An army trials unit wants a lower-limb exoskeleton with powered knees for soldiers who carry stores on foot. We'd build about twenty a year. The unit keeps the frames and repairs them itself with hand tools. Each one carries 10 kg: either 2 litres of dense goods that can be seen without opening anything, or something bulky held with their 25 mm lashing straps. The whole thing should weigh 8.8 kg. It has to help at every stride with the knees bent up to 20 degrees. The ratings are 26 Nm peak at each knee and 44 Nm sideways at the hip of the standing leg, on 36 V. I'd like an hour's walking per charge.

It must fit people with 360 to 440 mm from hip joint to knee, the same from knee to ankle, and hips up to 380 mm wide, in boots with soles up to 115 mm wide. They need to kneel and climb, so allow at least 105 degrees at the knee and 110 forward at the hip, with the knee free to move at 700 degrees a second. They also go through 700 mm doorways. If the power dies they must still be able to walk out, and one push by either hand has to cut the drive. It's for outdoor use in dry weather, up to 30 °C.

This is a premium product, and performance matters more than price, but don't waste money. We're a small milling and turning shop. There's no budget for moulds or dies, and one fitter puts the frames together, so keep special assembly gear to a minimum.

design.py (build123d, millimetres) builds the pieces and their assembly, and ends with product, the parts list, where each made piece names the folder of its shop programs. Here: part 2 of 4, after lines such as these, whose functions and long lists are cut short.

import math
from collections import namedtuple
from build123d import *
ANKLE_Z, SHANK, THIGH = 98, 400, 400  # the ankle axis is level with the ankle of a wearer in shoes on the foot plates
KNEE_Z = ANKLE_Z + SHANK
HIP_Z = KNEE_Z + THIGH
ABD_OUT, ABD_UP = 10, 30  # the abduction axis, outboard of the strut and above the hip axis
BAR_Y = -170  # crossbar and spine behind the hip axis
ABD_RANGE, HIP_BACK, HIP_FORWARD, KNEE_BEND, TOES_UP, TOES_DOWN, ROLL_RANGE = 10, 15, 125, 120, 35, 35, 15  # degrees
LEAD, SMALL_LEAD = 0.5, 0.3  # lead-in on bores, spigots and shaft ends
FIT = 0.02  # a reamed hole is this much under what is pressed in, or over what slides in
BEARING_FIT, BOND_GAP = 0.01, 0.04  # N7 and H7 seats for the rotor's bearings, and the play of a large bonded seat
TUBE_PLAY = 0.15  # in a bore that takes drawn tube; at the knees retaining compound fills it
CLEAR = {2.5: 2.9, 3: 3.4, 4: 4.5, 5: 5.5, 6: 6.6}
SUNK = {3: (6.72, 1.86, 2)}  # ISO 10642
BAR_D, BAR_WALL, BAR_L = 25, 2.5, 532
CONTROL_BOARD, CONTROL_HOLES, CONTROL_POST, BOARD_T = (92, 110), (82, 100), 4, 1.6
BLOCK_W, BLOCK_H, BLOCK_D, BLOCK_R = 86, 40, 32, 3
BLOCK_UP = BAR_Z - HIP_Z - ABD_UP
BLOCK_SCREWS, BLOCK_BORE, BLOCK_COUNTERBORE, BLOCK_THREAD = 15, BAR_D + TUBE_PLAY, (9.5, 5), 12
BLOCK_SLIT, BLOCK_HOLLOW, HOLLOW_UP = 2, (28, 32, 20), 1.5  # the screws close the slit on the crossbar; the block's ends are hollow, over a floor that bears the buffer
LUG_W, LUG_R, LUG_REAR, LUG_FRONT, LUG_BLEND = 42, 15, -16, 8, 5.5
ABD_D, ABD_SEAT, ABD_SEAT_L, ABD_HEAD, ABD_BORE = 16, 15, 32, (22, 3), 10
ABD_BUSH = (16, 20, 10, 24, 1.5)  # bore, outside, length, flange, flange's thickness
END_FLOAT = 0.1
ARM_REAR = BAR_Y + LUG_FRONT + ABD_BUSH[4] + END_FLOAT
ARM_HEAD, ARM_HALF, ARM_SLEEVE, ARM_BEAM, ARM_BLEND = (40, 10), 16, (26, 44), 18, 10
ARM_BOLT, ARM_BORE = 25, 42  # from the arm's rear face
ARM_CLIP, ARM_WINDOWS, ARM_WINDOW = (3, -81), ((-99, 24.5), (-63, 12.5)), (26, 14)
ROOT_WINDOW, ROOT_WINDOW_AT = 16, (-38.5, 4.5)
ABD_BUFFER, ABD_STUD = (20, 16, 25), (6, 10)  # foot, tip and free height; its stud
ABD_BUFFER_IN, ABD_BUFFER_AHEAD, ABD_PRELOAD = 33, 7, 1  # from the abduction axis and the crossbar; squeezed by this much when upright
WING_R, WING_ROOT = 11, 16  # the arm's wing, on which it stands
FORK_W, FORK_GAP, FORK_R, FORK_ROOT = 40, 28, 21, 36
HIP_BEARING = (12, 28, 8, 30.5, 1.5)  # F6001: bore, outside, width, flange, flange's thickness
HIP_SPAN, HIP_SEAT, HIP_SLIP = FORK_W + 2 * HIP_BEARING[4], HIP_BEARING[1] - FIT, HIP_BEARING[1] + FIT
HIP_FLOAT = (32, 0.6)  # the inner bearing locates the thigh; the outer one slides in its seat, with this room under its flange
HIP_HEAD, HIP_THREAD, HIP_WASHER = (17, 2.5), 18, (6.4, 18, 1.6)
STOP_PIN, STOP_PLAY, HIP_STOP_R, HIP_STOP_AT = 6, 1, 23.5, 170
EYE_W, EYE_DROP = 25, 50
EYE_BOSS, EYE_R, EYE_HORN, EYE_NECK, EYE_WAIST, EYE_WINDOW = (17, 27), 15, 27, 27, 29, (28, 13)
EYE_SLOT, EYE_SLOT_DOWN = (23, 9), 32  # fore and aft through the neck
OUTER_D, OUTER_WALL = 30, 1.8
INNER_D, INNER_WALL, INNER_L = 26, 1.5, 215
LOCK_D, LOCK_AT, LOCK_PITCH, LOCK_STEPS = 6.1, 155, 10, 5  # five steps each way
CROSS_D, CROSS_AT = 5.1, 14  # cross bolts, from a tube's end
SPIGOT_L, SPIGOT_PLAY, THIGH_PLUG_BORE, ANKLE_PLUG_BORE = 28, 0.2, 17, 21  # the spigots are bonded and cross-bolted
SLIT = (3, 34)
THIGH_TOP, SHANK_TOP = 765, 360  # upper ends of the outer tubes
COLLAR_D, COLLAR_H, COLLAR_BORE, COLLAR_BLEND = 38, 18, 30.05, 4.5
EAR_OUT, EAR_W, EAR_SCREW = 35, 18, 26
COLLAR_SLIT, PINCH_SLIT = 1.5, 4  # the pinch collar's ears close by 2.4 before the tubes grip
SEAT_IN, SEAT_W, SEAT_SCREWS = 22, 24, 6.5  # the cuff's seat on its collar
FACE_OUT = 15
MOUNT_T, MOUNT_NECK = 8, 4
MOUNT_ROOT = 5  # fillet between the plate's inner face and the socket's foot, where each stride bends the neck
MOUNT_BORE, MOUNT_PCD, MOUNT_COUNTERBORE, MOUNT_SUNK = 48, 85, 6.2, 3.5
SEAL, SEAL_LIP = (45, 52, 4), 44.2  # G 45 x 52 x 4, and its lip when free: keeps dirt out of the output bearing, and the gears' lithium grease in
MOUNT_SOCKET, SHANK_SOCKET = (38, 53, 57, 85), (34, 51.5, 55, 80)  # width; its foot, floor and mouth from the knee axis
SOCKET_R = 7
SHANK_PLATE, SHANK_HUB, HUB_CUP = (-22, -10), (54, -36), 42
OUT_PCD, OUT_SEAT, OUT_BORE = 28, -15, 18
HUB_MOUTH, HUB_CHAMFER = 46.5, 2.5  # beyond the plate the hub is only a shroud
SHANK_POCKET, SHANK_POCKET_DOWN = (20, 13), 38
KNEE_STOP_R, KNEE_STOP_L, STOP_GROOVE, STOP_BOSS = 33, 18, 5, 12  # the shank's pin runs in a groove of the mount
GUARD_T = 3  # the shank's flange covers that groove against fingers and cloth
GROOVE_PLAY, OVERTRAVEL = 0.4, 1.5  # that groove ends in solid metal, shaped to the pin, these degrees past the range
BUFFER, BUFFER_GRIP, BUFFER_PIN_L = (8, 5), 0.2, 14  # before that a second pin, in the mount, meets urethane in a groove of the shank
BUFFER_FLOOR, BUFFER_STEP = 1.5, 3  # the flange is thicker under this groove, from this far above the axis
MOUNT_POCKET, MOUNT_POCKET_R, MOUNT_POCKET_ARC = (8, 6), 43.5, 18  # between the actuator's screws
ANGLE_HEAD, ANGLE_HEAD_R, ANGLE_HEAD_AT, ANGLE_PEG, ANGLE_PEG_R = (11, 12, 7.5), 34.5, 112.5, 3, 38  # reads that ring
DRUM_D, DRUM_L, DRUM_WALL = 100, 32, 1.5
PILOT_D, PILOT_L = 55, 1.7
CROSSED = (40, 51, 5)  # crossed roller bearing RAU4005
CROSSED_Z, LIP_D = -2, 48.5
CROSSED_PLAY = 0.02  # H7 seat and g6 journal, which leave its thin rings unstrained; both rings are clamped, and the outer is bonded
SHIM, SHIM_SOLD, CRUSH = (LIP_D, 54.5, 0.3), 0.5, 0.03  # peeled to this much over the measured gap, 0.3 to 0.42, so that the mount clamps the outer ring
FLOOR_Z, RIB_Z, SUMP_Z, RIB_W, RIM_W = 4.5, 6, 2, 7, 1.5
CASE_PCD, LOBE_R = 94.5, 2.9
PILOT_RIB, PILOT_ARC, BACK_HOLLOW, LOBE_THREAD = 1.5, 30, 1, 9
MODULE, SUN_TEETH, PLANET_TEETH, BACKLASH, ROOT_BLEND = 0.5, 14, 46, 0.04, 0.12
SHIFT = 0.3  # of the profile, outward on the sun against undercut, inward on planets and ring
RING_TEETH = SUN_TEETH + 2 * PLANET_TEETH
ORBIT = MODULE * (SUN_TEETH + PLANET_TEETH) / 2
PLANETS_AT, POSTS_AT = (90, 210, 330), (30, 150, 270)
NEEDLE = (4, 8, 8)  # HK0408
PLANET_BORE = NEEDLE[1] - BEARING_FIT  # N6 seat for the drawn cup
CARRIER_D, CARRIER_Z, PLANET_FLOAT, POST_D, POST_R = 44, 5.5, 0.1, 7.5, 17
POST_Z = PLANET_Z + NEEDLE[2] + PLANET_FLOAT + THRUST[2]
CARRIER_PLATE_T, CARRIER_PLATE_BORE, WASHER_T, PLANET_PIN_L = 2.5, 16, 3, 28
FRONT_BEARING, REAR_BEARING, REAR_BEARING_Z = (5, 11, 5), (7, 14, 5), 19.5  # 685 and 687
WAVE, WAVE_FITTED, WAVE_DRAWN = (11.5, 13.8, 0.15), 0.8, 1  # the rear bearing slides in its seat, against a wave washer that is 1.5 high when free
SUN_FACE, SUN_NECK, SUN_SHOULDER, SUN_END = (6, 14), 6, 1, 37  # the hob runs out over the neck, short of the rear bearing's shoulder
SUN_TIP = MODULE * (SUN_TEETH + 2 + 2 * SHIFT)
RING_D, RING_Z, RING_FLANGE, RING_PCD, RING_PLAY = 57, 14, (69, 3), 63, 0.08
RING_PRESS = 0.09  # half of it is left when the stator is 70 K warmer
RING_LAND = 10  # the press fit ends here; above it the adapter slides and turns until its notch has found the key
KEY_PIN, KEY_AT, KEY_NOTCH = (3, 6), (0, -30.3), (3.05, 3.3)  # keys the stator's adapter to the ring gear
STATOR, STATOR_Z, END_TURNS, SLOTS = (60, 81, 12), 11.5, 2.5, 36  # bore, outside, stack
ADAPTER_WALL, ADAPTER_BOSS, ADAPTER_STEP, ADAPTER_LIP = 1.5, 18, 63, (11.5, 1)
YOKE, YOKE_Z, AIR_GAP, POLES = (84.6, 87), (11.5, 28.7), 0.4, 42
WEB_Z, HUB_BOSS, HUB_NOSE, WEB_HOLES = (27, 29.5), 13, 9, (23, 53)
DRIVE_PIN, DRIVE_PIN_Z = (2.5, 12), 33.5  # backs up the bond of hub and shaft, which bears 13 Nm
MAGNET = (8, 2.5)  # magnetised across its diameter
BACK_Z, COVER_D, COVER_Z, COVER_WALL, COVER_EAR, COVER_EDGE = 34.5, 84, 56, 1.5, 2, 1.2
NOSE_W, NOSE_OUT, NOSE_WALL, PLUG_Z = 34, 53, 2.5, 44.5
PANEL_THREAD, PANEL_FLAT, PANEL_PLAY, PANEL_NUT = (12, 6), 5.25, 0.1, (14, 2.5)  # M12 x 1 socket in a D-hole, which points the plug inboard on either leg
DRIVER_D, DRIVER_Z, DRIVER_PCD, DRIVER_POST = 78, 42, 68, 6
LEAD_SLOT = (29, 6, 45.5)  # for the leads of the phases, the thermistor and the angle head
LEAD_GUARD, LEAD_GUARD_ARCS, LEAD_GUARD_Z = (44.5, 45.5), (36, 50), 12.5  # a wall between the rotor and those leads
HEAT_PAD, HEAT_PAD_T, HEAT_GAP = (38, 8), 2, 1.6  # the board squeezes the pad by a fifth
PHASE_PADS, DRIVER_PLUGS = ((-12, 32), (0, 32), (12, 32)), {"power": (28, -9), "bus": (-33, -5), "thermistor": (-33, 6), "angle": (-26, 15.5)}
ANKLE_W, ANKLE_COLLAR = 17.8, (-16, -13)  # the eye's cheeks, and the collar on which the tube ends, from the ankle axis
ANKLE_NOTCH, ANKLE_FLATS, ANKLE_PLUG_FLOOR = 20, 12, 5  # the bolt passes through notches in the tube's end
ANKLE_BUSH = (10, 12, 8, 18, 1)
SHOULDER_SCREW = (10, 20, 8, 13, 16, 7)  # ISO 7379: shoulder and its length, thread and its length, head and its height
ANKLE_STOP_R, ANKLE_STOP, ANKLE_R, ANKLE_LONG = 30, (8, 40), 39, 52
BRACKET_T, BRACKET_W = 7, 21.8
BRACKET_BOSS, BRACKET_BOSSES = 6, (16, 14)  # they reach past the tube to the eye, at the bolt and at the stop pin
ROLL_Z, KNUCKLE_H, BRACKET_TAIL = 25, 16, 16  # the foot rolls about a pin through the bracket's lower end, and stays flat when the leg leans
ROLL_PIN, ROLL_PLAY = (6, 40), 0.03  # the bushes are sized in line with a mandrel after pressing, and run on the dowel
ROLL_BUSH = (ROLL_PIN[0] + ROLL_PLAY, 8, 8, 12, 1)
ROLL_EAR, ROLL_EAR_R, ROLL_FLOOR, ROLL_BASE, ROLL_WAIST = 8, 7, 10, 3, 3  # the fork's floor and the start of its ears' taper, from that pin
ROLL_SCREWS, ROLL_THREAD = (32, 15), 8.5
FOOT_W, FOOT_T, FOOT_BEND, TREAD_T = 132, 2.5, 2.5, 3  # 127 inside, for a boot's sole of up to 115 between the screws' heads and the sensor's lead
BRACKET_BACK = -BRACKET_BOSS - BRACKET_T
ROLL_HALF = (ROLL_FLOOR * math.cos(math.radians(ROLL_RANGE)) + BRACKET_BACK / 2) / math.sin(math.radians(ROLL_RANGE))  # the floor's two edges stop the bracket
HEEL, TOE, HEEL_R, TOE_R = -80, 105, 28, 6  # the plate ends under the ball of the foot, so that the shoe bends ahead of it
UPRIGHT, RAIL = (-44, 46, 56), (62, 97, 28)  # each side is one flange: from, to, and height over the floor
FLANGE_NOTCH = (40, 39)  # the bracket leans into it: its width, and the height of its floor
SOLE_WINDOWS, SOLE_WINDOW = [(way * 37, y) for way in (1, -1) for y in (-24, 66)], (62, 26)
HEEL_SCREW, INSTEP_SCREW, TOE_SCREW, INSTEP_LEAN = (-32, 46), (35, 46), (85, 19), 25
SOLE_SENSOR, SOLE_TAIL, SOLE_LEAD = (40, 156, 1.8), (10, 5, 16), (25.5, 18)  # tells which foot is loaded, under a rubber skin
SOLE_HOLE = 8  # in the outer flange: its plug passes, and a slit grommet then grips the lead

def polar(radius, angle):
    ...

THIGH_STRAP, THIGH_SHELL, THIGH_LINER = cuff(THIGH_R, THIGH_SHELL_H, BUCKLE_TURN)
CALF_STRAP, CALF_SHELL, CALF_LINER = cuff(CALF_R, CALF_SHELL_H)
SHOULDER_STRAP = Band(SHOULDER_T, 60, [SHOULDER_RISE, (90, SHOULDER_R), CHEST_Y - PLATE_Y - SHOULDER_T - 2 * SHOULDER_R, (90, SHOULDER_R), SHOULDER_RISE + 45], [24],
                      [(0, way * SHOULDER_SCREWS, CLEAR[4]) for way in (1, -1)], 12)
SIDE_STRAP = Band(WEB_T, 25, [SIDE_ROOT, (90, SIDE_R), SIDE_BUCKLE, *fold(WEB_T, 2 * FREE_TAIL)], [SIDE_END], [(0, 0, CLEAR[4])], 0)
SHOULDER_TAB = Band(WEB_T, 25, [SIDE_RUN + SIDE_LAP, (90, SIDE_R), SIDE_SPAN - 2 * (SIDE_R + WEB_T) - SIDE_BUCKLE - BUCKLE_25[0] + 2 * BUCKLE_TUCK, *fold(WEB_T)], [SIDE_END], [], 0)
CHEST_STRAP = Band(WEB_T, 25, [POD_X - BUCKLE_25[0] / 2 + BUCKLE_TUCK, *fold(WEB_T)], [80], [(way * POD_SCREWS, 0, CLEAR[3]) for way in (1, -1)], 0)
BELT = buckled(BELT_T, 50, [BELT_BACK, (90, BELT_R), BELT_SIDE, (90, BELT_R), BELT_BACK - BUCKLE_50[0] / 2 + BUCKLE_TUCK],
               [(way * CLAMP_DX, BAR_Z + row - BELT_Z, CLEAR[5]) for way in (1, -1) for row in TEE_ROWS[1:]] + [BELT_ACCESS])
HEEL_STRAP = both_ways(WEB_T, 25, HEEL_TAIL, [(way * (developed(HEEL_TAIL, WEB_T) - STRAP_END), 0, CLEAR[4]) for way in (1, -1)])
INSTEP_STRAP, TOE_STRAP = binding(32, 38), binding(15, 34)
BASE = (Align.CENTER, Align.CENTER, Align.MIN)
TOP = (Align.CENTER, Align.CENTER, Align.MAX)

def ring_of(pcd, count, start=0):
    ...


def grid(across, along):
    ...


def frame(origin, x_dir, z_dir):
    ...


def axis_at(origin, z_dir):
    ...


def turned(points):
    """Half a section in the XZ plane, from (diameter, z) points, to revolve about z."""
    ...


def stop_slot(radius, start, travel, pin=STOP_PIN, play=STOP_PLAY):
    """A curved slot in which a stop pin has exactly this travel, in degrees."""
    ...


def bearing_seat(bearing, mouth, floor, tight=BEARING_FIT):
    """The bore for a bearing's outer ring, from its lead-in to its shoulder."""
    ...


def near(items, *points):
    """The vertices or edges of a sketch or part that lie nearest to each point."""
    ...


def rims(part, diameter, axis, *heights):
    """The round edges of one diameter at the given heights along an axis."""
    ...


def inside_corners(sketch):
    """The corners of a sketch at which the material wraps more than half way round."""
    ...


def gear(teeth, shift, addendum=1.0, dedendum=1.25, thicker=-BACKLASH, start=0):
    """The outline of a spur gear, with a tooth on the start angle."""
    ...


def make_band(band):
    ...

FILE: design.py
# ---------------------------------------------------------------- hip
def make_hip_block():
    """About the abduction axis (y); the crossbar passes above it."""
    under = BLOCK_UP - BLOCK_H / 2
    slope = math.radians(ABD_RANGE)
    apex = ARM_HALF / math.cos(slope)
    lean = math.degrees(math.atan2(under, LUG_W / 2) - math.acos(LUG_R / math.hypot(under, LUG_W / 2)))
    foot = polar(LUG_R, lean)
    with BuildPart() as block:
        with BuildSketch(Plane.XZ):
            with Locations((0, BLOCK_UP)):
                RectangleRounded(BLOCK_W, BLOCK_H, BLOCK_R)
        extrude(amount=BLOCK_D / 2, both=True)
        with BuildSketch(Plane.XZ.offset(-LUG_FRONT)) as lug:
            Circle(LUG_R)
            Polygon((-foot[0], foot[1]), foot, (LUG_W / 2, under), (-LUG_W / 2, under), align=None)
            with Locations((0, under + 1)):
                Rectangle(BLOCK_W - 4 * BLOCK_R, 2)
            fillet(near(lug.vertices(), (LUG_W / 2, under), (-LUG_W / 2, under)), LUG_BLEND)
        extrude(amount=LUG_FRONT - LUG_REAR)
        with BuildSketch(Plane.XZ.offset(-LUG_FRONT)):  # the faces that stop the arm
            reach = (under - apex) / math.tan(slope)
            Polygon((0, apex), (reach, under), (-reach, under), align=None)
        extrude(amount=LUG_FRONT - BLOCK_D / 2)
        with BuildSketch(Plane.XZ):
            Circle(ABD_BUSH[1] / 2)
        extrude(amount=BLOCK_D, both=True, mode=Mode.SUBTRACT)
        with BuildSketch(Plane.YZ):
            with Locations((0, BLOCK_UP)):
                Circle(BLOCK_BORE / 2)
        extrude(amount=BLOCK_W, both=True, mode=Mode.SUBTRACT)
        for way in (1, -1):
            with BuildSketch(Plane.YZ.offset(way * BLOCK_W / 2)):
                with Locations((0, BLOCK_UP + HOLLOW_UP)):
                    RectangleRounded(*BLOCK_HOLLOW[:2], 5.5)
            extrude(amount=-way * BLOCK_HOLLOW[2], mode=Mode.SUBTRACT)
        grip = BLOCK_W / 2 - BLOCK_HOLLOW[2]
        chamfer(rims(block.part, ABD_BUSH[1], Axis.Y, LUG_FRONT, LUG_REAR) + rims(block.part, BLOCK_BORE, Axis.X, grip, -grip), LEAD)
        with Locations([(way * BLOCK_SCREWS, 0, BLOCK_UP + BLOCK_H / 2) for way in (1, -1)]):
            CounterBoreHole(CROSS_D / 2, BLOCK_COUNTERBORE[0] / 2, BLOCK_COUNTERBORE[1], BLOCK_H / 2)
            Hole(2.5, (BLOCK_H + BAR_D) / 2 + BLOCK_THREAD)
        with Locations((0, 0, BLOCK_UP)):
            Box(BLOCK_W, BLOCK_D, BLOCK_SLIT, align=(Align.CENTER, Align.MIN, Align.CENTER), mode=Mode.SUBTRACT)
    return block.part


HIP_STOP = polar(HIP_STOP_R, HIP_STOP_AT)
ARM_CREST = (ARM_REAR + ARM_SLEEVE[1] + 4, ABD_UP + ARM_HALF)
ARM_FALL = math.degrees(math.atan2(ARM_CREST[1] - FORK_R, -FORK_ROOT - ARM_CREST[0]))
WING = Vector(ABD_OUT - ABD_BUFFER_IN, BAR_Y + ABD_BUFFER_AHEAD, ABD_UP + BLOCK_UP - BLOCK_H / 2 + ABD_PRELOAD - ABD_BUFFER[2])  # the buffer's seat


def arm_clip(side):
    """The cable clip's seat on the arm's sloping top."""
    return Pos(side * ARM_CLIP[0], ARM_CLIP[1], ARM_CREST[1] - (ARM_CLIP[1] - ARM_CREST[0]) * math.tan(math.radians(ARM_FALL))) * Rot(-ARM_FALL, 0, 0)


def arm_wing():
    """From the buffer's seat to the inboard side of the arm's sleeve."""
    root = Vector(ABD_OUT - ARM_SLEEVE[0] / 2, ARM_REAR + WING_ROOT, WING.Z)
    reach = root - WING
    tangent = WING + polar(WING_R, math.degrees(math.atan2(reach.Y, reach.X) + math.acos(WING_R / reach.length)))
    with BuildSketch(Plane.XY.offset(WING.Z)) as wing:
        Polygon((WING.X, ARM_REAR), (ABD_OUT, ARM_REAR), (ABD_OUT, ARM_REAR + ARM_BOLT), (root.X, ARM_REAR + ARM_BOLT), (root.X, root.Y), (tangent.X, tangent.Y), align=None)
        with Locations((WING.X, WING.Y)):
            Circle(WING_R)
        fillet(inside_corners(wing.sketch_local), ARM_BLEND - 0.5)
        with Locations((WING.X, WING.Y)):
            Circle(ABD_STUD[0] / 2, mode=Mode.SUBTRACT)
    return wing.sketch


def hip_arm(side):
    """About the hip axis (x): a head on the abduction pin, the buffer's wing, a falling beam, and the fork."""
    head, sleeve = ARM_REAR + ARM_HEAD[1], ARM_REAR + ARM_SLEEVE[1]
    half = lambda way: [(ABD_OUT + way * ARM_HEAD[0] / 2, ARM_REAR), (ABD_OUT + way * ARM_HEAD[0] / 2, head), (ABD_OUT + way * ARM_SLEEVE[0] / 2, head + 3),
                        (ABD_OUT + way * ARM_SLEEVE[0] / 2, sleeve), (ABD_OUT / 2 + way * ARM_BEAM / 2, sleeve + 18), (way * ARM_BEAM / 2, -FORK_ROOT - 24),
                        (way * FORK_W / 2, -FORK_ROOT), (way * FORK_W / 2, FORK_R + 1)]
    with BuildPart() as arm:
        with BuildSketch(Plane.XY.offset(-FORK_R)) as plan:
            Polygon(*half(1), *half(-1)[::-1], align=None)
            fillet(near(plan.vertices(), *[point for way in (1, -1) for point in half(way)[3:7]]), ARM_BLEND)
            fillet(near(plan.vertices(), half(1)[2], half(-1)[2]), ARM_BLEND - 0.5)
            with Locations((0, 0)):
                RectangleRounded(FORK_GAP, 2 * FORK_ROOT, ARM_BLEND - 0.5, mode=Mode.SUBTRACT)
        extrude(amount=FORK_R + ABD_UP + ARM_HALF)
        with BuildSketch(Plane.YZ) as flank_view:
            knees = [ARM_CREST, (-FORK_ROOT, FORK_R), (-FORK_ROOT / 2, -FORK_R), (sleeve - 4, ABD_UP - ARM_HALF)]
            Polygon((ARM_REAR, ABD_UP - ARM_HALF), knees[3], knees[2], (0, -FORK_R), (0, FORK_R), knees[1], knees[0], (ARM_REAR, ABD_UP + ARM_HALF), align=None)
            Circle(FORK_R)
            fillet(near(flank_view.vertices(), *knees), 20)
            with Locations(ARM_WINDOWS):
                SlotOverall(*ARM_WINDOW, rotation=-ARM_FALL, mode=Mode.SUBTRACT)
            with Locations(ROOT_WINDOW_AT):
                Circle(ROOT_WINDOW / 2, mode=Mode.SUBTRACT)
            Circle(HIP_SEAT / 2, mode=Mode.SUBTRACT)
            with Locations(HIP_STOP):
                Circle((STOP_PIN - FIT) / 2, mode=Mode.SUBTRACT)
            with Locations((ARM_REAR + ARM_BOLT, ABD_UP)):
                Circle(CROSS_D / 2, mode=Mode.SUBTRACT)
        extrude(amount=FORK_W, both=True, mode=Mode.INTERSECT)
        extrude(arm_wing(), WING.Z - ABD_UP + ARM_HALF, dir=(0, 0, -1))
        with Locations(axis_at((ABD_OUT, ARM_REAR, ABD_UP), (0, 1, 0))):
            Cylinder(ABD_SEAT / 2, ARM_BORE, align=BASE, mode=Mode.SUBTRACT)
        with Locations(arm_clip(1)):
            Cylinder(2, 11, align=TOP, mode=Mode.SUBTRACT)
        with Locations(axis_at((FORK_W / 2, 0, 0), (1, 0, 0))):
            CounterBoreHole(HIP_SLIP / 2, HIP_FLOAT[0] / 2, HIP_FLOAT[1], FORK_W / 2)
        chamfer(rims(arm.part, HIP_SLIP, Axis.X, FORK_W / 2 - HIP_FLOAT[1]) + rims(arm.part, HIP_SEAT, Axis.X, -FORK_W / 2) + rims(arm.part, ABD_SEAT, Axis.Y, ARM_REAR), LEAD)
        if side < 0:
            mirror(about=Plane.YZ, mode=Mode.REPLACE)
    return arm.part


def make_right_hip_arm():
    return hip_arm(1)


def make_left_hip_arm():
    return hip_arm(-1)


ABD_JOURNAL = LUG_FRONT - LUG_REAR + 2 * (ABD_BUSH[4] + END_FLOAT)
ABD_PIN_FLOOR = 4 - ABD_JOURNAL  # of its bore
ABD_PIN = [(ABD_SEAT - 0.02 - 2 * LEAD, ABD_SEAT_L), (ABD_SEAT - 0.02, ABD_SEAT_L - LEAD), (ABD_SEAT - 0.02, 0), (ABD_D - 0.05, 0), (ABD_D - 0.05, -ABD_JOURNAL),
           (ABD_HEAD[0], -ABD_JOURNAL), (ABD_HEAD[0], -ABD_JOURNAL - ABD_HEAD[1] + LEAD), (ABD_HEAD[0] - 2 * LEAD, -ABD_JOURNAL - ABD_HEAD[1])]


def make_abduction_pin():
    """z = 0 is the shoulder that meets the arm."""
    with BuildPart() as pin:
        revolve(turned([(0, ABD_PIN[0][1]), *ABD_PIN, (0, ABD_PIN[-1][1])]), Axis.Z)
        with Locations((0, 0, ABD_SEAT_L)):
            Cylinder(ABD_BORE / 2, ABD_SEAT_L - ABD_PIN_FLOOR, align=TOP, mode=Mode.SUBTRACT)
        with Locations(axis_at((0, 0, ARM_BOLT), (1, 0, 0))):
            Cylinder(CROSS_D / 2, ABD_D, mode=Mode.SUBTRACT)
    return pin.part


HIP_SHAFT_L = HIP_SPAN - 0.3  # short, so that its screw clamps the inner rings on the eye
HIP_SHAFT = [(HIP_BEARING[0] - 2 * LEAD, HIP_SHAFT_L), (HIP_BEARING[0], HIP_SHAFT_L - LEAD), (HIP_BEARING[0], 0), (HIP_HEAD[0], 0),
             (HIP_HEAD[0], LEAD - HIP_HEAD[1]), (HIP_HEAD[0] - 2 * LEAD, -HIP_HEAD[1])]


def make_hip_shaft():
    with BuildPart() as shaft:
        revolve(turned([(0, HIP_SHAFT_L), *HIP_SHAFT, (0, -HIP_HEAD[1])]), Axis.Z)
        with Locations((0, 0, HIP_SHAFT_L)):
            Cylinder(3, HIP_THREAD, align=TOP, mode=Mode.SUBTRACT)
    return shaft.part


def spigot(diameter, bore, floor=0):
    """A hollow plug for a tube's end, standing on z = 0, with the cross bolt's hole along y."""
    with BuildPart() as plug:
        Cylinder(diameter / 2, SPIGOT_L, align=BASE)
        chamfer(plug.edges().sort_by(Axis.Z)[-1], 2 * LEAD)
        with Locations((0, 0, floor)):
            Cylinder(bore / 2, SPIGOT_L, align=BASE, mode=Mode.SUBTRACT)
        with Locations(axis_at((0, 0, CROSS_AT), (0, 1, 0))):
            Cylinder(CROSS_D / 2, diameter + 1, mode=Mode.SUBTRACT)
    return plug.part


THIGH_PLUG, ANKLE_PLUG = INNER_D - 2 * INNER_WALL - SPIGOT_PLAY, OUTER_D - 2 * OUTER_WALL - SPIGOT_PLAY


def make_thigh_eye():
    """About the hip axis (x). Its two horns meet the fork's stop pin."""
    def horn(angle, way):
        aside = Vector(*polar(STOP_PIN / 2, angle + way * 90))
        return [tuple(Vector(*polar(r, angle)) + aside)[:2] for r in (EYE_R / 2, EYE_HORN)]
    front, rear = horn(HIP_STOP_AT - HIP_FORWARD, -1), horn(HIP_STOP_AT + HIP_BACK, 1)
    waist = [(way * EYE_NECK / 2, -EYE_WAIST) for way in (1, -1)]
    with BuildPart() as eye:
        with BuildSketch(Plane.YZ) as outline:
            Polygon(*rear, (rear[1][0] + 2, rear[1][1] - 8), waist[1], (-EYE_NECK / 2, -EYE_DROP), (EYE_NECK / 2, -EYE_DROP), waist[0], polar(EYE_HORN, 15), *front[::-1], align=None)
            Circle(EYE_R)
            fillet(inside_corners(outline.sketch_local), 4.5)
            with Locations((0, -EYE_WAIST)):
                SlotOverall(*EYE_WINDOW, rotation=90, mode=Mode.SUBTRACT)
        extrude(amount=EYE_W / 2, both=True)
        with BuildSketch(Plane.XZ):
            with Locations((0, -EYE_SLOT_DOWN)):
                SlotOverall(*EYE_SLOT, rotation=90)
        extrude(amount=EYE_HORN, both=True, mode=Mode.SUBTRACT)
        with Locations(axis_at((0, 0, 0), (1, 0, 0))):
            Cylinder(EYE_BOSS[0] / 2, EYE_BOSS[1])
            Cylinder((HIP_BEARING[0] + FIT) / 2, EYE_BOSS[1], mode=Mode.SUBTRACT)
        chamfer(rims(eye.part, HIP_BEARING[0] + FIT, Axis.X, EYE_BOSS[1] / 2, -EYE_BOSS[1] / 2), LEAD)
        with Locations(Pos(0, 0, -EYE_DROP) * Rot(0, 180, 0)):
            add(spigot(THIGH_PLUG, THIGH_PLUG_BORE))
    return eye.part


# ---------------------------------------------------------------- struts; each tube hangs from z = 0
THIGH_TUBE_L = THIGH_TOP - KNEE_Z - MOUNT_SOCKET[2]
SHANK_TUBE_L = SHANK_TOP - ANKLE_Z - ANKLE_COLLAR[1]
INNER_TOPS = (HIP_Z - EYE_DROP, KNEE_Z - SHANK_SOCKET[2])
INNER_HOLES = [(CROSS_AT, CROSS_D)] + [(LOCK_AT + k * LOCK_PITCH, LOCK_D) for k in range(-LOCK_STEPS, LOCK_STEPS + 1)]
THIGH_HOLES = [(THIGH_TOP - INNER_TOPS[0] + LOCK_AT, LOCK_D), (THIGH_TUBE_L - CROSS_AT, CROSS_D)]
SHANK_HOLES = [(SHANK_TOP - INNER_TOPS[1] + LOCK_AT, LOCK_D), (SHANK_TOP - ANKLE_Z - ANKLE_FLATS - CROSS_AT, CROSS_D)]


def strut(diameter, wall, length, holes, slit):
    with BuildPart() as tube:
        with BuildSketch():
            Circle(diameter / 2)
            Circle(diameter / 2 - wall, mode=Mode.SUBTRACT)
        extrude(amount=-length)
        with BuildSketch(Plane.XZ):
            for down, d in holes:
                with Locations((0, -down)):
                    Circle(d / 2)
        extrude(amount=diameter, both=True, mode=Mode.SUBTRACT)
        if slit:
            with BuildSketch(Plane.YZ):
                SlotOverall(2 * SLIT[1], SLIT[0], rotation=90)
            extrude(amount=diameter, mode=Mode.SUBTRACT)
    return tube.part


def make_sliding_tube():
    return strut(INNER_D, INNER_WALL, INNER_L, INNER_HOLES, False)


def make_thigh_tube():
    return strut(OUTER_D, OUTER_WALL, THIGH_TUBE_L, THIGH_HOLES, True)


def make_shank_tube():
    with BuildPart() as tube:
        add(strut(OUTER_D, OUTER_WALL, SHANK_TUBE_L, SHANK_HOLES, True))
        with BuildSketch(Plane.YZ):
            SlotCenterPoint((0, -SHANK_TUBE_L), (0, ANKLE_Z - SHANK_TOP), ANKLE_NOTCH)
        extrude(amount=OUTER_D, both=True, mode=Mode.SUBTRACT)
    return tube.part


def collar(seat):
    """Ears outboard (+x); the pinch screw comes from -y."""
    with BuildPart() as ring:
        with BuildSketch() as outline:
            Circle(COLLAR_D / 2)
            Rectangle(EAR_OUT, EAR_W, align=(Align.MIN, Align.CENTER))
            if seat:
                Rectangle(SEAT_IN, SEAT_W, align=(Align.MAX, Align.CENTER))
            fillet(inside_corners(outline.sketch_local), COLLAR_BLEND)
            fillet(outline.vertices().group_by(Axis.X)[-1], 2)
            Circle(COLLAR_BORE / 2, mode=Mode.SUBTRACT)
        extrude(amount=COLLAR_H / 2, both=True)
        chamfer(rims(ring.part, COLLAR_BORE, Axis.Z, COLLAR_H / 2, -COLLAR_H / 2), LEAD)
        Box(2 * EAR_OUT, COLLAR_SLIT if seat else PINCH_SLIT, COLLAR_H, align=(Align.MIN, Align.CENTER, Align.CENTER), mode=Mode.SUBTRACT)
        with Locations(axis_at((EAR_SCREW, 0, 0), (0, 1, 0))):
            Cylinder(2.5, EAR_W, align=BASE, mode=Mode.SUBTRACT)
            Cylinder(CLEAR[5] / 2, EAR_W, align=TOP, mode=Mode.SUBTRACT)
        if seat:
            with Locations([axis_at((-SEAT_IN, way * SEAT_SCREWS, 0), (1, 0, 0)) for way in (1, -1)]):
                Cylinder(2, SEAT_IN / 2, align=BASE, mode=Mode.SUBTRACT)
    return ring.part


def make_pinch_collar():
    return collar(False)


def make_cuff_collar():
    return collar(True)


# ---------------------------------------------------------------- knee; y is up, z outward
MOUNT_SCREWS, OUT_SCREWS, RING_SCREWS = ring_of(MOUNT_PCD, 8), ring_of(OUT_PCD, 6), ring_of(RING_PCD, 6)
CASE_BOLTS, DRIVER_SCREWS = ring_of(CASE_PCD, 4, 45), ring_of(DRIVER_PCD, 4, 45)
HEAT_PAD_Y = DRIVER_SCREWS[0][1]
PINS, POSTS = [polar(ORBIT, a) for a in PLANETS_AT], [polar(POST_R, a) for a in POSTS_AT]


def knee_stop(side):
    """Where the stop pin stands with the knee straight. The groove is symmetric, so mount and arm serve either leg."""
    return polar(KNEE_STOP_R, -90 + side * KNEE_BEND / 2)


def buffer_pin(side):
    """Above the stop pin. The mount has a hole for each leg."""
    return polar(KNEE_STOP_R, 90 - side * KNEE_BEND / 2)


BUFFER_ARC = KNEE_BEND + 4 * math.degrees(math.asin((STOP_PIN + BUFFER[0]) / 4 / KNEE_STOP_R))
BUFFERS = [polar(KNEE_STOP_R, 90 - way * BUFFER_ARC / 2) for way in (1, -1)]
ANGLE_HEAD_PLACE = Rot(0, 0, ANGLE_HEAD_AT) * Pos(ANGLE_HEAD_R, 0)
ANGLE_LEAD = polar(ANGLE_PEG_R, ANGLE_HEAD_AT)


def tapered_nose(radius, wide, out):
    """The corners of a nose whose flanks are tangent to a circle."""
    x, y = polar(radius, math.degrees(math.atan2(out, wide / 2) - math.acos(radius / math.hypot(out, wide / 2))))
    return [(x, y), (wide / 2, out), (-wide / 2, out), (-x, y)]


def socket(sizes, tube, way):
    """A tube's socket on the strut's axis, opening up (way 1) or down (-1)."""
    wide, foot, floor, mouth = sizes
    with BuildPart() as block:
        with BuildSketch(Plane((0, way * foot, -FACE_OUT), x_dir=(1, 0, 0), z_dir=(0, way, 0))):
            RectangleRounded(wide, wide, SOCKET_R)
        extrude(amount=mouth - foot)
        with Locations(axis_at((0, way * floor, -FACE_OUT), (0, way, 0))):
            Cylinder((tube + TUBE_PLAY) / 2, mouth, align=BASE, mode=Mode.SUBTRACT)
        chamfer(rims(block.part, tube + TUBE_PLAY, Axis.Y, way * mouth), LEAD)
        with Locations(axis_at((0, way * (floor + CROSS_AT), -FACE_OUT), (1, 0, 0))):
            Cylinder(CROSS_D / 2, wide, mode=Mode.SUBTRACT)
    return block.part

def make_knee_mount():
    wide, foot = MOUNT_SOCKET[:2]
    with BuildPart() as mount:
        with BuildSketch() as outline:
            Circle(DRUM_D / 2)
            Polygon(*tapered_nose(DRUM_D / 2, wide, foot - MOUNT_NECK), align=None)
            Rectangle(wide, foot, align=(Align.CENTER, Align.MIN))
            fillet(inside_corners(outline.sketch_local), 7.5)
            Circle(MOUNT_BORE / 2, mode=Mode.SUBTRACT)
            with Locations(ANGLE_HEAD_PLACE):
                RectangleRounded(ANGLE_HEAD[0] + 1, ANGLE_HEAD[1] + 1, 3.5, mode=Mode.SUBTRACT)
            with Locations(buffer_pin(1), buffer_pin(-1)):
                Circle((STOP_PIN - FIT) / 2, mode=Mode.SUBTRACT)
        extrude(amount=-MOUNT_T)
        with BuildSketch(Plane.XY.offset(-MOUNT_T)):
            add(stop_slot(KNEE_STOP_R, -90 - KNEE_BEND / 2 - OVERTRAVEL, KNEE_BEND + 2 * OVERTRAVEL, play=GROOVE_PLAY))
        extrude(amount=STOP_GROOVE, mode=Mode.SUBTRACT)
        with BuildSketch():  # all round but beside the neck
            pitch = 360 / len(MOUNT_SCREWS)
            for k in range(1, len(MOUNT_SCREWS) - 1):
                add(stop_slot(MOUNT_POCKET_R, 90 + (k + 0.5) * pitch - MOUNT_POCKET_ARC / 2, MOUNT_POCKET_ARC, MOUNT_POCKET[0], 0))
        extrude(amount=-MOUNT_POCKET[1], mode=Mode.SUBTRACT)
        Cylinder(PILOT_D / 2 + FIT, SHIM[2] - CRUSH - CROSSED_Z, align=TOP, mode=Mode.SUBTRACT)
        with Locations((0, 0, -MOUNT_T)):
            Cylinder(SEAL[1] / 2, SEAL[2], align=BASE, mode=Mode.SUBTRACT)
        chamfer(rims(mount.part, PILOT_D + 2 * FIT, Axis.Z, 0) + rims(mount.part, SEAL[1], Axis.Z, -MOUNT_T), LEAD)
        with Locations([axis_at((x, y, -MOUNT_T), (0, 0, -1)) for x, y in MOUNT_SCREWS]):
            CounterBoreHole(CLEAR[3] / 2, MOUNT_COUNTERBORE / 2, MOUNT_SUNK)
        add(socket(MOUNT_SOCKET, OUTER_D, 1))
        fillet(near(mount.edges(), (0, foot, -MOUNT_T)), MOUNT_ROOT)
    return mount.part


WASHER_Z = CROSSED_Z - WASHER_T
GUARD_R = KNEE_STOP_R + STOP_BOSS / 2 + LEAD


def make_shank_arm():
    wide, foot = SHANK_SOCKET[:2]
    tangent = -90 + KNEE_BEND / 2 + math.degrees(math.acos((SHANK_HUB[0] - STOP_BOSS) / 2 / KNEE_STOP_R))
    wing = [tuple(Vector(knee_stop(1)) + polar(STOP_BOSS / 2, angle))[:2] for angle in (-90, tangent)] + [polar(SHANK_HUB[0] / 2, tangent)]
    with BuildPart() as arm:
        with BuildSketch(Plane.XY.offset(SHANK_PLATE[0])) as outline:
            Circle(SHANK_HUB[0] / 2)
            Rectangle(wide, foot, align=(Align.CENTER, Align.MAX))
            with Locations(knee_stop(1), knee_stop(-1)):
                Circle(STOP_BOSS / 2)
            Polygon(*wing, *[(-x, y) for x, y in wing[::-1]], align=None)
            fillet(inside_corners(outline.sketch_local), 7)
        extrude(amount=SHANK_PLATE[1] - SHANK_PLATE[0])
        with BuildSketch(Plane.XY.offset(SHANK_PLATE[1])) as guard:
            Circle(GUARD_R)
            Rectangle(wide, foot, align=(Align.CENTER, Align.MAX))
            fillet(inside_corners(guard.sketch_local), 7)
        extrude(amount=-GUARD_T)
        with BuildSketch(Plane.XY.offset(SHANK_PLATE[1])) as thick:
            Circle(GUARD_R)
            with Locations((0, BUFFER_STEP)):
                Rectangle(DRUM_D, DRUM_D, align=(Align.CENTER, Align.MIN), mode=Mode.INTERSECT)
            add(outline.sketch_local)
            fillet(inside_corners(thick.sketch_local), 6.5)
        extrude(amount=-BUFFER[1] - BUFFER_FLOOR)
        with BuildSketch(Plane.XY.offset(SHANK_PLATE[1])):  # the pockets' throats are wider than the pin
            add(stop_slot(KNEE_STOP_R, 90 - BUFFER_ARC / 2, BUFFER_ARC, play=GROOVE_PLAY))
            with Locations(BUFFERS):
                Circle((BUFFER[0] - BUFFER_GRIP) / 2)
        extrude(amount=-BUFFER[1], mode=Mode.SUBTRACT)
        with BuildSketch(Plane.XY.offset(SHANK_PLATE[1] - GUARD_T)):
            with Locations((0, -SHANK_POCKET_DOWN)):
                SlotOverall(*SHANK_POCKET)
        extrude(amount=SHANK_PLATE[0], mode=Mode.SUBTRACT)
        with Locations((0, 0, SHANK_PLATE[1])):
            Cylinder(SEAL[0] / 2, WASHER_Z - SHANK_PLATE[1], align=BASE)
        chamfer(rims(arm.part, SEAL[0], Axis.Z, WASHER_Z), LEAD)
        with Locations((0, 0, SHANK_HUB[1])):
            Cylinder(SHANK_HUB[0] / 2, SHANK_PLATE[0] - SHANK_HUB[1], align=BASE)
        chamfer(rims(arm.part, SHANK_HUB[0], Axis.Z, SHANK_HUB[1]), HUB_CHAMFER)
        with Locations((0, 0, SHANK_HUB[1])):
            Cylinder(HUB_CUP / 2, OUT_SEAT - SHANK_HUB[1], align=BASE, mode=Mode.SUBTRACT)
            Cylinder(HUB_MOUTH / 2, SHANK_PLATE[0] - SHANK_HUB[1], align=BASE, mode=Mode.SUBTRACT)
        with BuildSketch():
            Circle(OUT_BORE / 2)
            with Locations(OUT_SCREWS):
                Circle(CLEAR[4] / 2)
            with Locations(knee_stop(1), knee_stop(-1)):
                Circle((STOP_PIN - FIT) / 2)
            with Locations(PINS):
                Circle((NEEDLE[0] + FIT) / 2)
        extrude(amount=SHANK_HUB[1], mode=Mode.SUBTRACT)
        add(socket(SHANK_SOCKET, INNER_D, -1))
    return arm.part


DRUM_BORE, RING_PILOT = DRUM_D - 2 * DRUM_WALL, RING_FLANGE[0] + RING_PLAY
FRONT_PILOT = [(PILOT_D - 2 * SMALL_LEAD, -PILOT_L), (PILOT_D, SMALL_LEAD - PILOT_L), (PILOT_D, 0)]
FRONT_SEAT = [*bearing_seat(CROSSED, -PILOT_L, CROSSED_Z + CROSSED[2], -CROSSED_PLAY), (LIP_D, CROSSED_Z + CROSSED[2])]


def make_front_housing():
    with BuildPart() as housing:
        revolve(turned([*FRONT_PILOT, (DRUM_D, 0), (DRUM_D, DRUM_L), (LIP_D, DRUM_L), *FRONT_SEAT[::-1]]), Axis.Z)
        with BuildSketch(Plane.XY.offset(RIB_Z)) as room:  # four lobes take the cover's screws
            Circle(DRUM_BORE / 2)
            with Locations(CASE_BOLTS):
                Circle(LOBE_R, mode=Mode.SUBTRACT)
            fillet([v for v in room.vertices() if abs(Vector(v).length - DRUM_BORE / 2) < 1e-3 and min(abs(v.X), abs(v.Y)) > 1], 4.5)
        extrude(amount=DRUM_L, mode=Mode.SUBTRACT)
        with Locations((0, 0, FLOOR_Z)):  # the ring gear's pilot
            Cylinder(RING_PILOT / 2, RIB_Z, align=BASE, mode=Mode.SUBTRACT)
        with BuildSketch(Plane.XY.offset(SUMP_Z)) as sumps:  # pockets between the ribs
            Circle(DRUM_BORE / 2 - 1)
            Circle(RING_FLANGE[0] / 2 + RIM_W, mode=Mode.SUBTRACT)
            with PolarLocations(MOUNT_PCD / 2, 4):
                Rectangle(DRUM_D / 4, RIB_W, mode=Mode.SUBTRACT)
            with PolarLocations(MOUNT_PCD / 2, 4, 45):
                Rectangle(DRUM_D / 4, RIB_W + 3, mode=Mode.SUBTRACT)
            fillet(sumps.vertices(), 4.5)
        extrude(amount=RIB_Z - SUMP_Z, mode=Mode.SUBTRACT)
        with Locations(MOUNT_SCREWS):
            Cylinder(1.5, RIB_Z, align=BASE, mode=Mode.SUBTRACT)
        with Locations(ANGLE_LEAD):
            Cylinder((ANGLE_PEG + 0.1) / 2, SUMP_Z, align=BASE, mode=Mode.SUBTRACT)
        with Locations([axis_at((x, y, 0), (0, 0, -1)) for x, y in RING_SCREWS]):
            CounterSinkHole(CLEAR[3] / 2, SUNK[3][0] / 2, RIB_Z, counter_sink_angle=90)
        with Locations([(x, y, DRUM_L) for x, y in CASE_BOLTS]):
            Cylinder(1.25, LOBE_THREAD, align=TOP, mode=Mode.SUBTRACT)
    return housing.part


CARRIER_FRONT = CROSSED_Z + 0.2  # short, so that the washer clamps even the narrowest inner ring
FRONT_BEARING_Z = CARRIER_Z - FRONT_BEARING[2]
CARRIER_BORE = 8
CARRIER_JOURNAL = CROSSED[0] - CROSSED_PLAY
CARRIER_OUT = [(CARRIER_JOURNAL - 2 * LEAD, CARRIER_FRONT), (CARRIER_JOURNAL, CARRIER_FRONT + LEAD), (CARRIER_JOURNAL, CROSSED_Z + CROSSED[2]), (CARRIER_D, CROSSED_Z + CROSSED[2])]
CARRIER_SEAT = [*bearing_seat(FRONT_BEARING, CARRIER_Z, FRONT_BEARING_Z), (CARRIER_BORE, FRONT_BEARING_Z)]


def make_carrier():
    with BuildPart() as carrier:
        revolve(turned([(CARRIER_BORE, CARRIER_FRONT), *CARRIER_OUT, (CARRIER_D, CARRIER_Z), *CARRIER_SEAT]), Axis.Z)
        with Locations([(x, y, CARRIER_Z) for x, y in POSTS]):
            Cylinder(POST_D / 2, POST_Z - CARRIER_Z, align=BASE)
        with BuildSketch():
            with Locations(POSTS):
                Circle(1.5)
            with Locations(OUT_SCREWS):
                Circle(2)
            with Locations(PINS):
                Circle((NEEDLE[0] - FIT) / 2)
        extrude(amount=POST_Z, both=True, mode=Mode.SUBTRACT)
    return carrier.part


def make_carrier_plate():
    with BuildPart() as plate:
        with BuildSketch():
            Circle(CARRIER_D / 2)
            Circle(CARRIER_PLATE_BORE / 2, mode=Mode.SUBTRACT)
            with Locations(PINS):
                Circle((NEEDLE[0] + FIT) / 2, mode=Mode.SUBTRACT)
        extrude(amount=CARRIER_PLATE_T)
        with Locations([(x, y, CARRIER_PLATE_T) for x, y in POSTS]):
            CounterSinkHole(CLEAR[3] / 2, SUNK[3][0] / 2, counter_sink_angle=90)
    return plate.part


def make_clamping_washer():
    with BuildPart() as washer:
        with BuildSketch():
            Circle(CARRIER_D / 2)
            with Locations(PINS):
                Circle(NEEDLE[0] / 2 + 0.1, mode=Mode.SUBTRACT)
            with Locations(OUT_SCREWS):
                Circle(CLEAR[4] / 2, mode=Mode.SUBTRACT)
        extrude(amount=WASHER_T)
        with Locations([axis_at((x, y, 0), (0, 0, -1)) for x, y in POSTS]):
            CounterSinkHole(CLEAR[3] / 2, SUNK[3][0] / 2, counter_sink_angle=90)
    return washer.part


JOURNALS = (FRONT_BEARING[0] - FIT, REAR_BEARING[0] - FIT)  # bonded in the inner rings, so that no press force passes the balls
SUN_FRONT = [(JOURNALS[0] - 2 * SMALL_LEAD, FRONT_BEARING_Z), (JOURNALS[0], FRONT_BEARING_Z + SMALL_LEAD), (JOURNALS[0], CARRIER_Z), (SUN_NECK, CARRIER_Z), (SUN_NECK, SUN_FACE[0])]
SUN_REAR = [(JOURNALS[1] - 2 * SMALL_LEAD, SUN_END), (JOURNALS[1], SUN_END - SMALL_LEAD), (JOURNALS[1], REAR_BEARING_Z), (SUN_TIP, REAR_BEARING_Z)]
SUN_NECK_Z = REAR_BEARING_Z - SUN_SHOULDER


def make_sun_shaft():
    with BuildPart() as shaft:
        revolve(turned([(0, FRONT_BEARING_Z), *SUN_FRONT[:-1], (SUN_NECK, SUN_NECK_Z), (SUN_TIP, SUN_NECK_Z), *SUN_REAR[::-1], (0, SUN_END)]), Axis.Z)
        extrude(Pos(0, 0, SUN_FACE[0]) * gear(SUN_TEETH, SHIFT), SUN_FACE[1] - SUN_FACE[0], dir=(0, 0, 1))
        with Locations(axis_at((0, 0, DRIVE_PIN_Z), (1, 0, 0))):
            Cylinder((DRIVE_PIN[0] + FIT) / 2, SUN_TIP, mode=Mode.SUBTRACT)
    return shaft.part


def make_planet():
    with BuildPart() as planet:
        extrude(gear(PLANET_TEETH, -SHIFT), NEEDLE[2], dir=(0, 0, 1))
        Cylinder(PLANET_BORE / 2, NEEDLE[2], align=BASE, mode=Mode.SUBTRACT)
        chamfer(rims(planet.part, PLANET_BORE, Axis.Z, NEEDLE[2]), SMALL_LEAD)
    return planet.part


RING_SPACES = dict(teeth=RING_TEETH, shift=-SHIFT, addendum=1.25, dedendum=1.0, thicker=BACKLASH, start=180 / RING_TEETH)
RING_STEP = FLOOR_Z + RING_FLANGE[1]
RING = [(RING_D - BOND_GAP - 2 * LEAD, RING_Z), (RING_D - BOND_GAP, RING_Z - LEAD), (RING_D - BOND_GAP, RING_LAND + SMALL_LEAD), (RING_D + RING_PRESS, RING_LAND),
        (RING_D + RING_PRESS, RING_STEP), (RING_FLANGE[0], RING_STEP), (RING_FLANGE[0], FLOOR_Z)]


def make_ring_gear():
    with BuildPart() as ring:
        revolve(turned([(0, RING_Z), *RING, (0, FLOOR_Z)]), Axis.Z)
        extrude(gear(**RING_SPACES), RING_Z, dir=(0, 0, 1), mode=Mode.SUBTRACT)
        with Locations(RING_SCREWS):
            Cylinder(1.5, RING_Z, align=BASE, mode=Mode.SUBTRACT)
        with Locations(KEY_AT):
            Cylinder((KEY_PIN[0] - FIT) / 2, RING_Z, align=BASE, mode=Mode.SUBTRACT)
    return ring.part


ADAPTER_BACK, ADAPTER_END = REAR_BEARING_Z + ADAPTER_WALL, REAR_BEARING_Z + REAR_BEARING[2] + WAVE_FITTED + ADAPTER_LIP[1]
ADAPTER_SEAT = STATOR[0] - BOND_GAP
ADAPTER_OUT = [(ADAPTER_BOSS, ADAPTER_END), (ADAPTER_BOSS, ADAPTER_BACK), (ADAPTER_SEAT - 2 * LEAD, ADAPTER_BACK), (ADAPTER_SEAT, ADAPTER_BACK - LEAD), (ADAPTER_SEAT, STATOR_Z),
               (ADAPTER_STEP, STATOR_Z), (ADAPTER_STEP, STATOR_Z - 2), (ADAPTER_SEAT - 0.5, RING_STEP + 0.25), (ADAPTER_SEAT - 0.5, RING_STEP)]
ADAPTER_IN = [(RING_D + 2 * SMALL_LEAD, RING_STEP), (RING_D, RING_STEP + SMALL_LEAD), (RING_D, REAR_BEARING_Z), *bearing_seat(REAR_BEARING, REAR_BEARING_Z, ADAPTER_END - ADAPTER_LIP[1], -BEARING_FIT),
              (ADAPTER_LIP[0], ADAPTER_END - ADAPTER_LIP[1]), (ADAPTER_LIP[0], ADAPTER_END)]


def make_stator_adapter():
    with BuildPart() as adapter:
        revolve(turned(ADAPTER_OUT + ADAPTER_IN), Axis.Z)
        with Locations((*KEY_AT, RING_STEP)):
            Box(KEY_NOTCH[0], 2 * KEY_PIN[0], KEY_NOTCH[1], align=BASE, mode=Mode.SUBTRACT)
    return adapter.part


HUB_FRONT, HUB_END, HUB_RIM = REAR_BEARING_Z + REAR_BEARING[2], SUN_END + MAGNET[1], YOKE[0] - BOND_GAP
HUB_FRONT_SIDE = [(HUB_NOSE, HUB_FRONT), (HUB_NOSE, WEB_Z[0]), (HUB_RIM - 2 * SMALL_LEAD, WEB_Z[0]), (HUB_RIM, WEB_Z[0] + SMALL_LEAD), (HUB_RIM, YOKE_Z[1]), (YOKE[1], YOKE_Z[1])]
HUB_BACK_SIDE = [(HUB_BOSS - 2 * LEAD, HUB_END), (HUB_BOSS, HUB_END - LEAD), (HUB_BOSS, WEB_Z[1]), (YOKE[1], WEB_Z[1])]
HUB_BORE, MAGNET_SEAT = REAR_BEARING[0], MAGNET[0] + 0.05


def make_rotor_hub():
    with BuildPart() as hub:
        revolve(turned([(HUB_BORE, HUB_FRONT), *HUB_FRONT_SIDE, *HUB_BACK_SIDE[::-1], (MAGNET_SEAT, HUB_END), (MAGNET_SEAT, SUN_END), (HUB_BORE, SUN_END)]), Axis.Z)
        with PolarLocations(WEB_HOLES[1] / 2, 6):
            Cylinder(WEB_HOLES[0] / 2, HUB_END, align=BASE, mode=Mode.SUBTRACT)
        with Locations(axis_at((0, 0, DRIVE_PIN_Z), (1, 0, 0))):
            Cylinder((DRIVE_PIN[0] - FIT) / 2, HUB_BOSS + 1, mode=Mode.SUBTRACT)
    return hub.part


def make_lead_guard():
    """Its two ribs are bonded to the drum's bore; the leads lie between them."""
    wedge = lambda arc: [(0, 0), polar(DRUM_D, 90 - arc / 2), polar(DRUM_D, 90 + arc / 2)]
    with BuildPart() as guard:
        with BuildSketch(Plane.XY.offset(LEAD_GUARD_Z)):
            Circle((DRUM_BORE - BOND_GAP) / 2)
            Polygon(*wedge(LEAD_GUARD_ARCS[0]), align=None, mode=Mode.SUBTRACT)
            Circle(LEAD_GUARD[1])
            Circle(LEAD_GUARD[0], mode=Mode.SUBTRACT)
            Polygon(*wedge(LEAD_GUARD_ARCS[1]), align=None, mode=Mode.INTERSECT)
        extrude(amount=DRUM_L - LEAD - LEAD_GUARD_Z)
    return guard.part


def keyhole(diameter, wide, out, corner):
    """A circle with the cable nose on top."""
    with BuildSketch() as outline:
        Circle(diameter / 2)
        Rectangle(wide, out, align=(Align.CENTER, Align.MIN))
        fillet(inside_corners(outline.sketch_local), 4.5)
        fillet(outline.vertices().group_by(Axis.Y)[-1], corner)
    return outline.sketch


def make_rear_housing():
    with BuildPart() as housing:
        with BuildSketch(Plane.XY.offset(DRUM_L)) as outline:
            Circle(DRUM_D / 2)
            Polygon(*tapered_nose(DRUM_D / 2, NOSE_W, NOSE_OUT), align=None)
            fillet(outline.vertices().group_by(Axis.Y)[-1], 3)
        extrude(amount=BACK_Z - DRUM_L)
        with Locations((0, 0, DRUM_L)):
            Cylinder(YOKE[1] / 2 - 1, BACK_HOLLOW, align=BASE, mode=Mode.SUBTRACT)
        for z, outside, high in ((DRUM_L, DRUM_BORE, -PILOT_RIB), (BACK_Z, COVER_D - 2 * COVER_WALL, PILOT_RIB)):  # pilots for the drum and the cover
            with BuildSketch(Plane.XY.offset(z)):
                Circle(outside / 2 - 0.03)
                Circle(outside / 2 - 2, mode=Mode.SUBTRACT)
                with BuildSketch(mode=Mode.INTERSECT):
                    Rectangle(DRUM_D, PILOT_ARC)
                    Rectangle(PILOT_ARC, DRUM_D, align=(Align.CENTER, Align.MAX))
            extrude(amount=high)
        with Locations([(x, y, BACK_Z) for x, y in DRIVER_SCREWS]):
            Cylinder(DRIVER_POST / 2, DRIVER_Z - BACK_Z, align=BASE)
        with BuildSketch(Plane.XY.offset(BACK_Z)):  # takes the transistors' heat
            with Locations((0, HEAT_PAD_Y)):
                SlotCenterToCenter(2 * DRIVER_SCREWS[0][0], HEAT_PAD[1])
        extrude(amount=DRIVER_Z - HEAT_GAP - BACK_Z)
        with BuildSketch():
            Circle(HUB_BOSS / 2 + 1.5)
            with Locations((0, LEAD_SLOT[2])):
                SlotOverall(*LEAD_SLOT[:2])
            with Locations(CASE_BOLTS):
                Circle(CLEAR[2.5] / 2)
            with Locations(DRIVER_SCREWS):
                Circle(1.25)
        extrude(amount=DRIVER_Z, mode=Mode.SUBTRACT)
    return housing.part


PANEL = frame((0, NOSE_OUT, PLUG_Z), (0, 0, -1), (0, 1, 0))  # the socket's seat; x points inboard, to the flat


def make_actuator_cover():
    with BuildPart() as cover:
        extrude(Pos(0, 0, BACK_Z) * keyhole(COVER_D, NOSE_W, NOSE_OUT, 3), COVER_Z - BACK_Z, dir=(0, 0, 1))
        chamfer(cover.edges().group_by(Axis.Z)[-1], COVER_EDGE)
        with BuildSketch(Plane.XY.offset(BACK_Z)) as ears:
            Circle(COVER_D / 2)
            with PolarLocations(CASE_PCD / 2 - 4, 4, 45):
                SlotCenterToCenter(8, 5.5)
            fillet(inside_corners(ears.sketch_local), 4.5)
            with Locations(CASE_BOLTS):
                Circle(CLEAR[2.5] / 2, mode=Mode.SUBTRACT)
        extrude(amount=COVER_EAR)
        extrude(keyhole(COVER_D - 2 * COVER_WALL, NOSE_W - 2 * COVER_WALL - 1, NOSE_OUT - NOSE_WALL, 4.5), COVER_Z - COVER_WALL, dir=(0, 0, 1), mode=Mode.SUBTRACT)
        with BuildSketch(Plane(PANEL)) as hole:
            Circle(PANEL_THREAD[0] / 2 + PANEL_PLAY)
            with Locations((PANEL_FLAT + PANEL_PLAY, 0)):
                Rectangle(NOSE_W, NOSE_W, align=(Align.MIN, Align.CENTER), mode=Mode.SUBTRACT)
            fillet(hole.vertices().group_by(Axis.X)[-1], 1.9)
        extrude(amount=-NOSE_WALL, mode=Mode.SUBTRACT)
    return cover.part


def make_driver_board():
    with BuildPart() as board:
        with BuildSketch():
            Circle(DRIVER_D / 2)
            with Locations(DRIVER_SCREWS):
                Circle(1.35, mode=Mode.SUBTRACT)
            with Locations(PHASE_PADS):
                Circle(1, mode=Mode.SUBTRACT)
        extrude(amount=BOARD_T)
    return board.part


# ---------------------------------------------------------------- ankle and foot
def make_ankle_eye():
    """About the ankle axis (x), which lies inside the tube's end. The foot's stop pin runs in the curved slot under it."""
    low, high = ANKLE_COLLAR
    with BuildPart() as eye:
        with BuildSketch(Plane.YZ) as outline:
            with Locations((0, low)):
                Rectangle(ANKLE_LONG, ANKLE_R, align=(Align.CENTER, Align.MAX))
            Circle(ANKLE_R, mode=Mode.INTERSECT)
            fillet(near(outline.vertices(), *[(way * ANKLE_LONG / 2, z) for way in (1, -1) for z in (low, -ANKLE_STOP_R)]), 5)
            add(stop_slot(ANKLE_STOP_R, -90 - TOES_DOWN, TOES_DOWN + TOES_UP, ANKLE_STOP[0]), mode=Mode.SUBTRACT)
        extrude(amount=ANKLE_W / 2, both=True)
        with Locations((0, 0, low)):
            Cylinder(OUTER_D / 2, high - low, align=BASE)
        with BuildSketch(Plane.XY.offset(high)):
            Circle(ANKLE_PLUG / 2)
            Rectangle(ANKLE_W, OUTER_D, mode=Mode.INTERSECT)
        extrude(amount=ANKLE_FLATS - high)
        with Locations(axis_at((0, 0, 0), (1, 0, 0))):
            Cylinder(ANKLE_BUSH[1] / 2, ANKLE_W, mode=Mode.SUBTRACT)
        chamfer(rims(eye.part, ANKLE_BUSH[1], Axis.X, ANKLE_W / 2, -ANKLE_W / 2), LEAD)
        with Locations((0, 0, ANKLE_FLATS)):
            add(spigot(ANKLE_PLUG, ANKLE_PLUG_BORE, ANKLE_PLUG_FLOOR))
    return eye.part


def make_ankle_bracket():
    """About the ankle axis (z), y up; z = 0 faces the eye."""
    with BuildPart() as bracket:
        with BuildSketch(Plane.XY.offset(BRACKET_BACK)) as outline:
            Circle(BRACKET_W / 2)
            Rectangle(BRACKET_W, ANKLE_Z - ROLL_Z + BRACKET_TAIL, align=(Align.CENTER, Align.MAX))
            fillet(outline.vertices().group_by(Axis.Y)[0], 1.5)
        extrude(amount=BRACKET_T)
        for y, boss in zip((0, -ANKLE_STOP_R), BRACKET_BOSSES):
            with Locations((0, y)):
                Cylinder(boss / 2, BRACKET_BOSS, align=TOP)
        with BuildSketch():
            Circle(SHOULDER_SCREW[2] / 2)
            with Locations((0, -ANKLE_STOP_R)):
                Circle((ANKLE_STOP[0] - FIT) / 2)
        extrude(amount=BRACKET_BACK, mode=Mode.SUBTRACT)
        with Locations((0, ROLL_Z - ANKLE_Z)):
            Box(BRACKET_W, KNUCKLE_H, BRACKET_BOSS, align=TOP)
        with Locations(axis_at((0, ROLL_Z - ANKLE_Z, BRACKET_BACK / 2), (1, 0, 0))):
            Cylinder(ROLL_BUSH[1] / 2, BRACKET_W, mode=Mode.SUBTRACT)
        chamfer(rims(bracket.part, ROLL_BUSH[1], Axis.X, BRACKET_W / 2, -BRACKET_W / 2), SMALL_LEAD)
    return bracket.part


def make_roll_fork():
    """About the roll pin (x), y up; its back, toward -z, is screwed to the foot plate's flange."""
    back, long = -ROLL_FLOOR - ROLL_BASE, ROLL_PIN[1]
    with BuildPart() as fork:
        with BuildSketch(Plane.YZ):
            Circle(ROLL_EAR_R)
            Polygon(*[(-y, -z) for y, z in tapered_nose(ROLL_EAR_R, 2 * ROLL_HALF, ROLL_WAIST)], align=None)
            with Locations((0, back)):
                Rectangle(2 * ROLL_HALF, -back - ROLL_WAIST, align=(Align.CENTER, Align.MIN))
            Circle((ROLL_PIN[0] - FIT) / 2, mode=Mode.SUBTRACT)
        extrude(amount=long / 2, both=True)
        chamfer(rims(fork.part, ROLL_PIN[0] - FIT, Axis.X, long / 2, -long / 2), SMALL_LEAD)
        with Locations((0, 0, -ROLL_FLOOR)):
            Box(long - 2 * ROLL_EAR, long, long, align=BASE, mode=Mode.SUBTRACT)
        with Locations([(x, y, back) for x, y in grid(*ROLL_SCREWS)]):
            Cylinder(2, ROLL_THREAD, align=BASE, mode=Mode.SUBTRACT)
    return fork.part


SOLE_W = FOOT_W - 2 * (FOOT_BEND + FOOT_T)
FLANGE_Z = TREAD_T + FOOT_T + FOOT_BEND


def sole():
    """Plate and tread; water and grit leave through the windows."""
    with BuildSketch() as outline:
        with Locations((0, (HEEL + TOE) / 2)):
            Rectangle(SOLE_W, TOE - HEEL)
        fillet(outline.vertices().group_by(Axis.Y)[0], HEEL_R)
        fillet(outline.vertices().group_by(Axis.Y)[-1], TOE_R)
        with Locations(SOLE_WINDOWS):
            SlotOverall(*SOLE_WINDOW, rotation=90, mode=Mode.SUBTRACT)
    return outline.sketch


def foot_flange():
    """One side of the channel, in y and height: an upright, notched over the fork, that falls to a rail."""
    with BuildSketch() as flange:
        Polygon((UPRIGHT[0], FLANGE_Z), (RAIL[1], FLANGE_Z), RAIL[1:], RAIL[::2], UPRIGHT[1:], UPRIGHT[::2], align=None)
        with Locations((0, FLANGE_NOTCH[1])):
            Rectangle(*FLANGE_NOTCH, align=(Align.CENTER, Align.MIN), mode=Mode.SUBTRACT)
        fillet([v for v in flange.vertices() if v.Y > FLANGE_Z + 1], 8)
        with Locations(HEEL_SCREW, INSTEP_SCREW, TOE_SCREW):
            Circle(CLEAR[4] / 2, mode=Mode.SUBTRACT)
        with Locations([(y, ROLL_Z + z) for y, z in grid(*ROLL_SCREWS)]):
            Circle(CLEAR[4] / 2, mode=Mode.SUBTRACT)
        with Locations(SOLE_LEAD):
            Circle(SOLE_HOLE / 2, mode=Mode.SUBTRACT)
    return flange.sketch


def make_foot_plate():
    """The same for either foot; z is the height over the floor."""
    with BuildPart() as plate:
        extrude(Plane.YZ.offset(FOOT_W / 2) * foot_flange(), FOOT_T, dir=(-1, 0, 0))
        with BuildSketch(Plane.XZ.offset(-RAIL[1])):
            with Locations((SOLE_W / 2, FLANGE_Z)):
                Circle(FOOT_BEND + FOOT_T)
                Circle(FOOT_BEND, mode=Mode.SUBTRACT)
                Rectangle(FOOT_W, FOOT_W, align=(Align.MIN, Align.MAX), mode=Mode.INTERSECT)
        extrude(amount=RAIL[1] - UPRIGHT[0])
        mirror(about=Plane.YZ)
        extrude(Pos(0, 0, TREAD_T) * sole(), FOOT_T, dir=(0, 0, 1))
    return plate.part


def make_tread():
    with BuildPart() as tread:
        extrude(sole(), TREAD_T, dir=(0, 0, 1))
    return tread.part


# ---------------------------------------------------------------- cuffs, harness and bindings
def make_thigh_strap():
    return make_band(THIGH_STRAP)


def make_thigh_shell():
    return make_band(THIGH_SHELL)


def make_thigh_liner():
    return make_band(THIGH_LINER)


def make_calf_strap():
    return make_band(CALF_STRAP)


def make_calf_shell():
    return make_band(CALF_SHELL)


def make_calf_liner():
    return make_band(CALF_LINER)


def make_shoulder_strap():
    return make_band(SHOULDER_STRAP)


def make_side_strap():
    return make_band(SIDE_STRAP)


def make_shoulder_tab():
    return make_band(SHOULDER_TAB)


def make_chest_strap():
    return make_band(CHEST_STRAP)


def make_waist_belt():
    return make_band(BELT)


def make_heel_strap():
    return make_band(HEEL_STRAP)


def make_instep_strap():
    return make_band(INSTEP_STRAP)


def make_toe_strap():
    return make_band(TOE_STRAP)
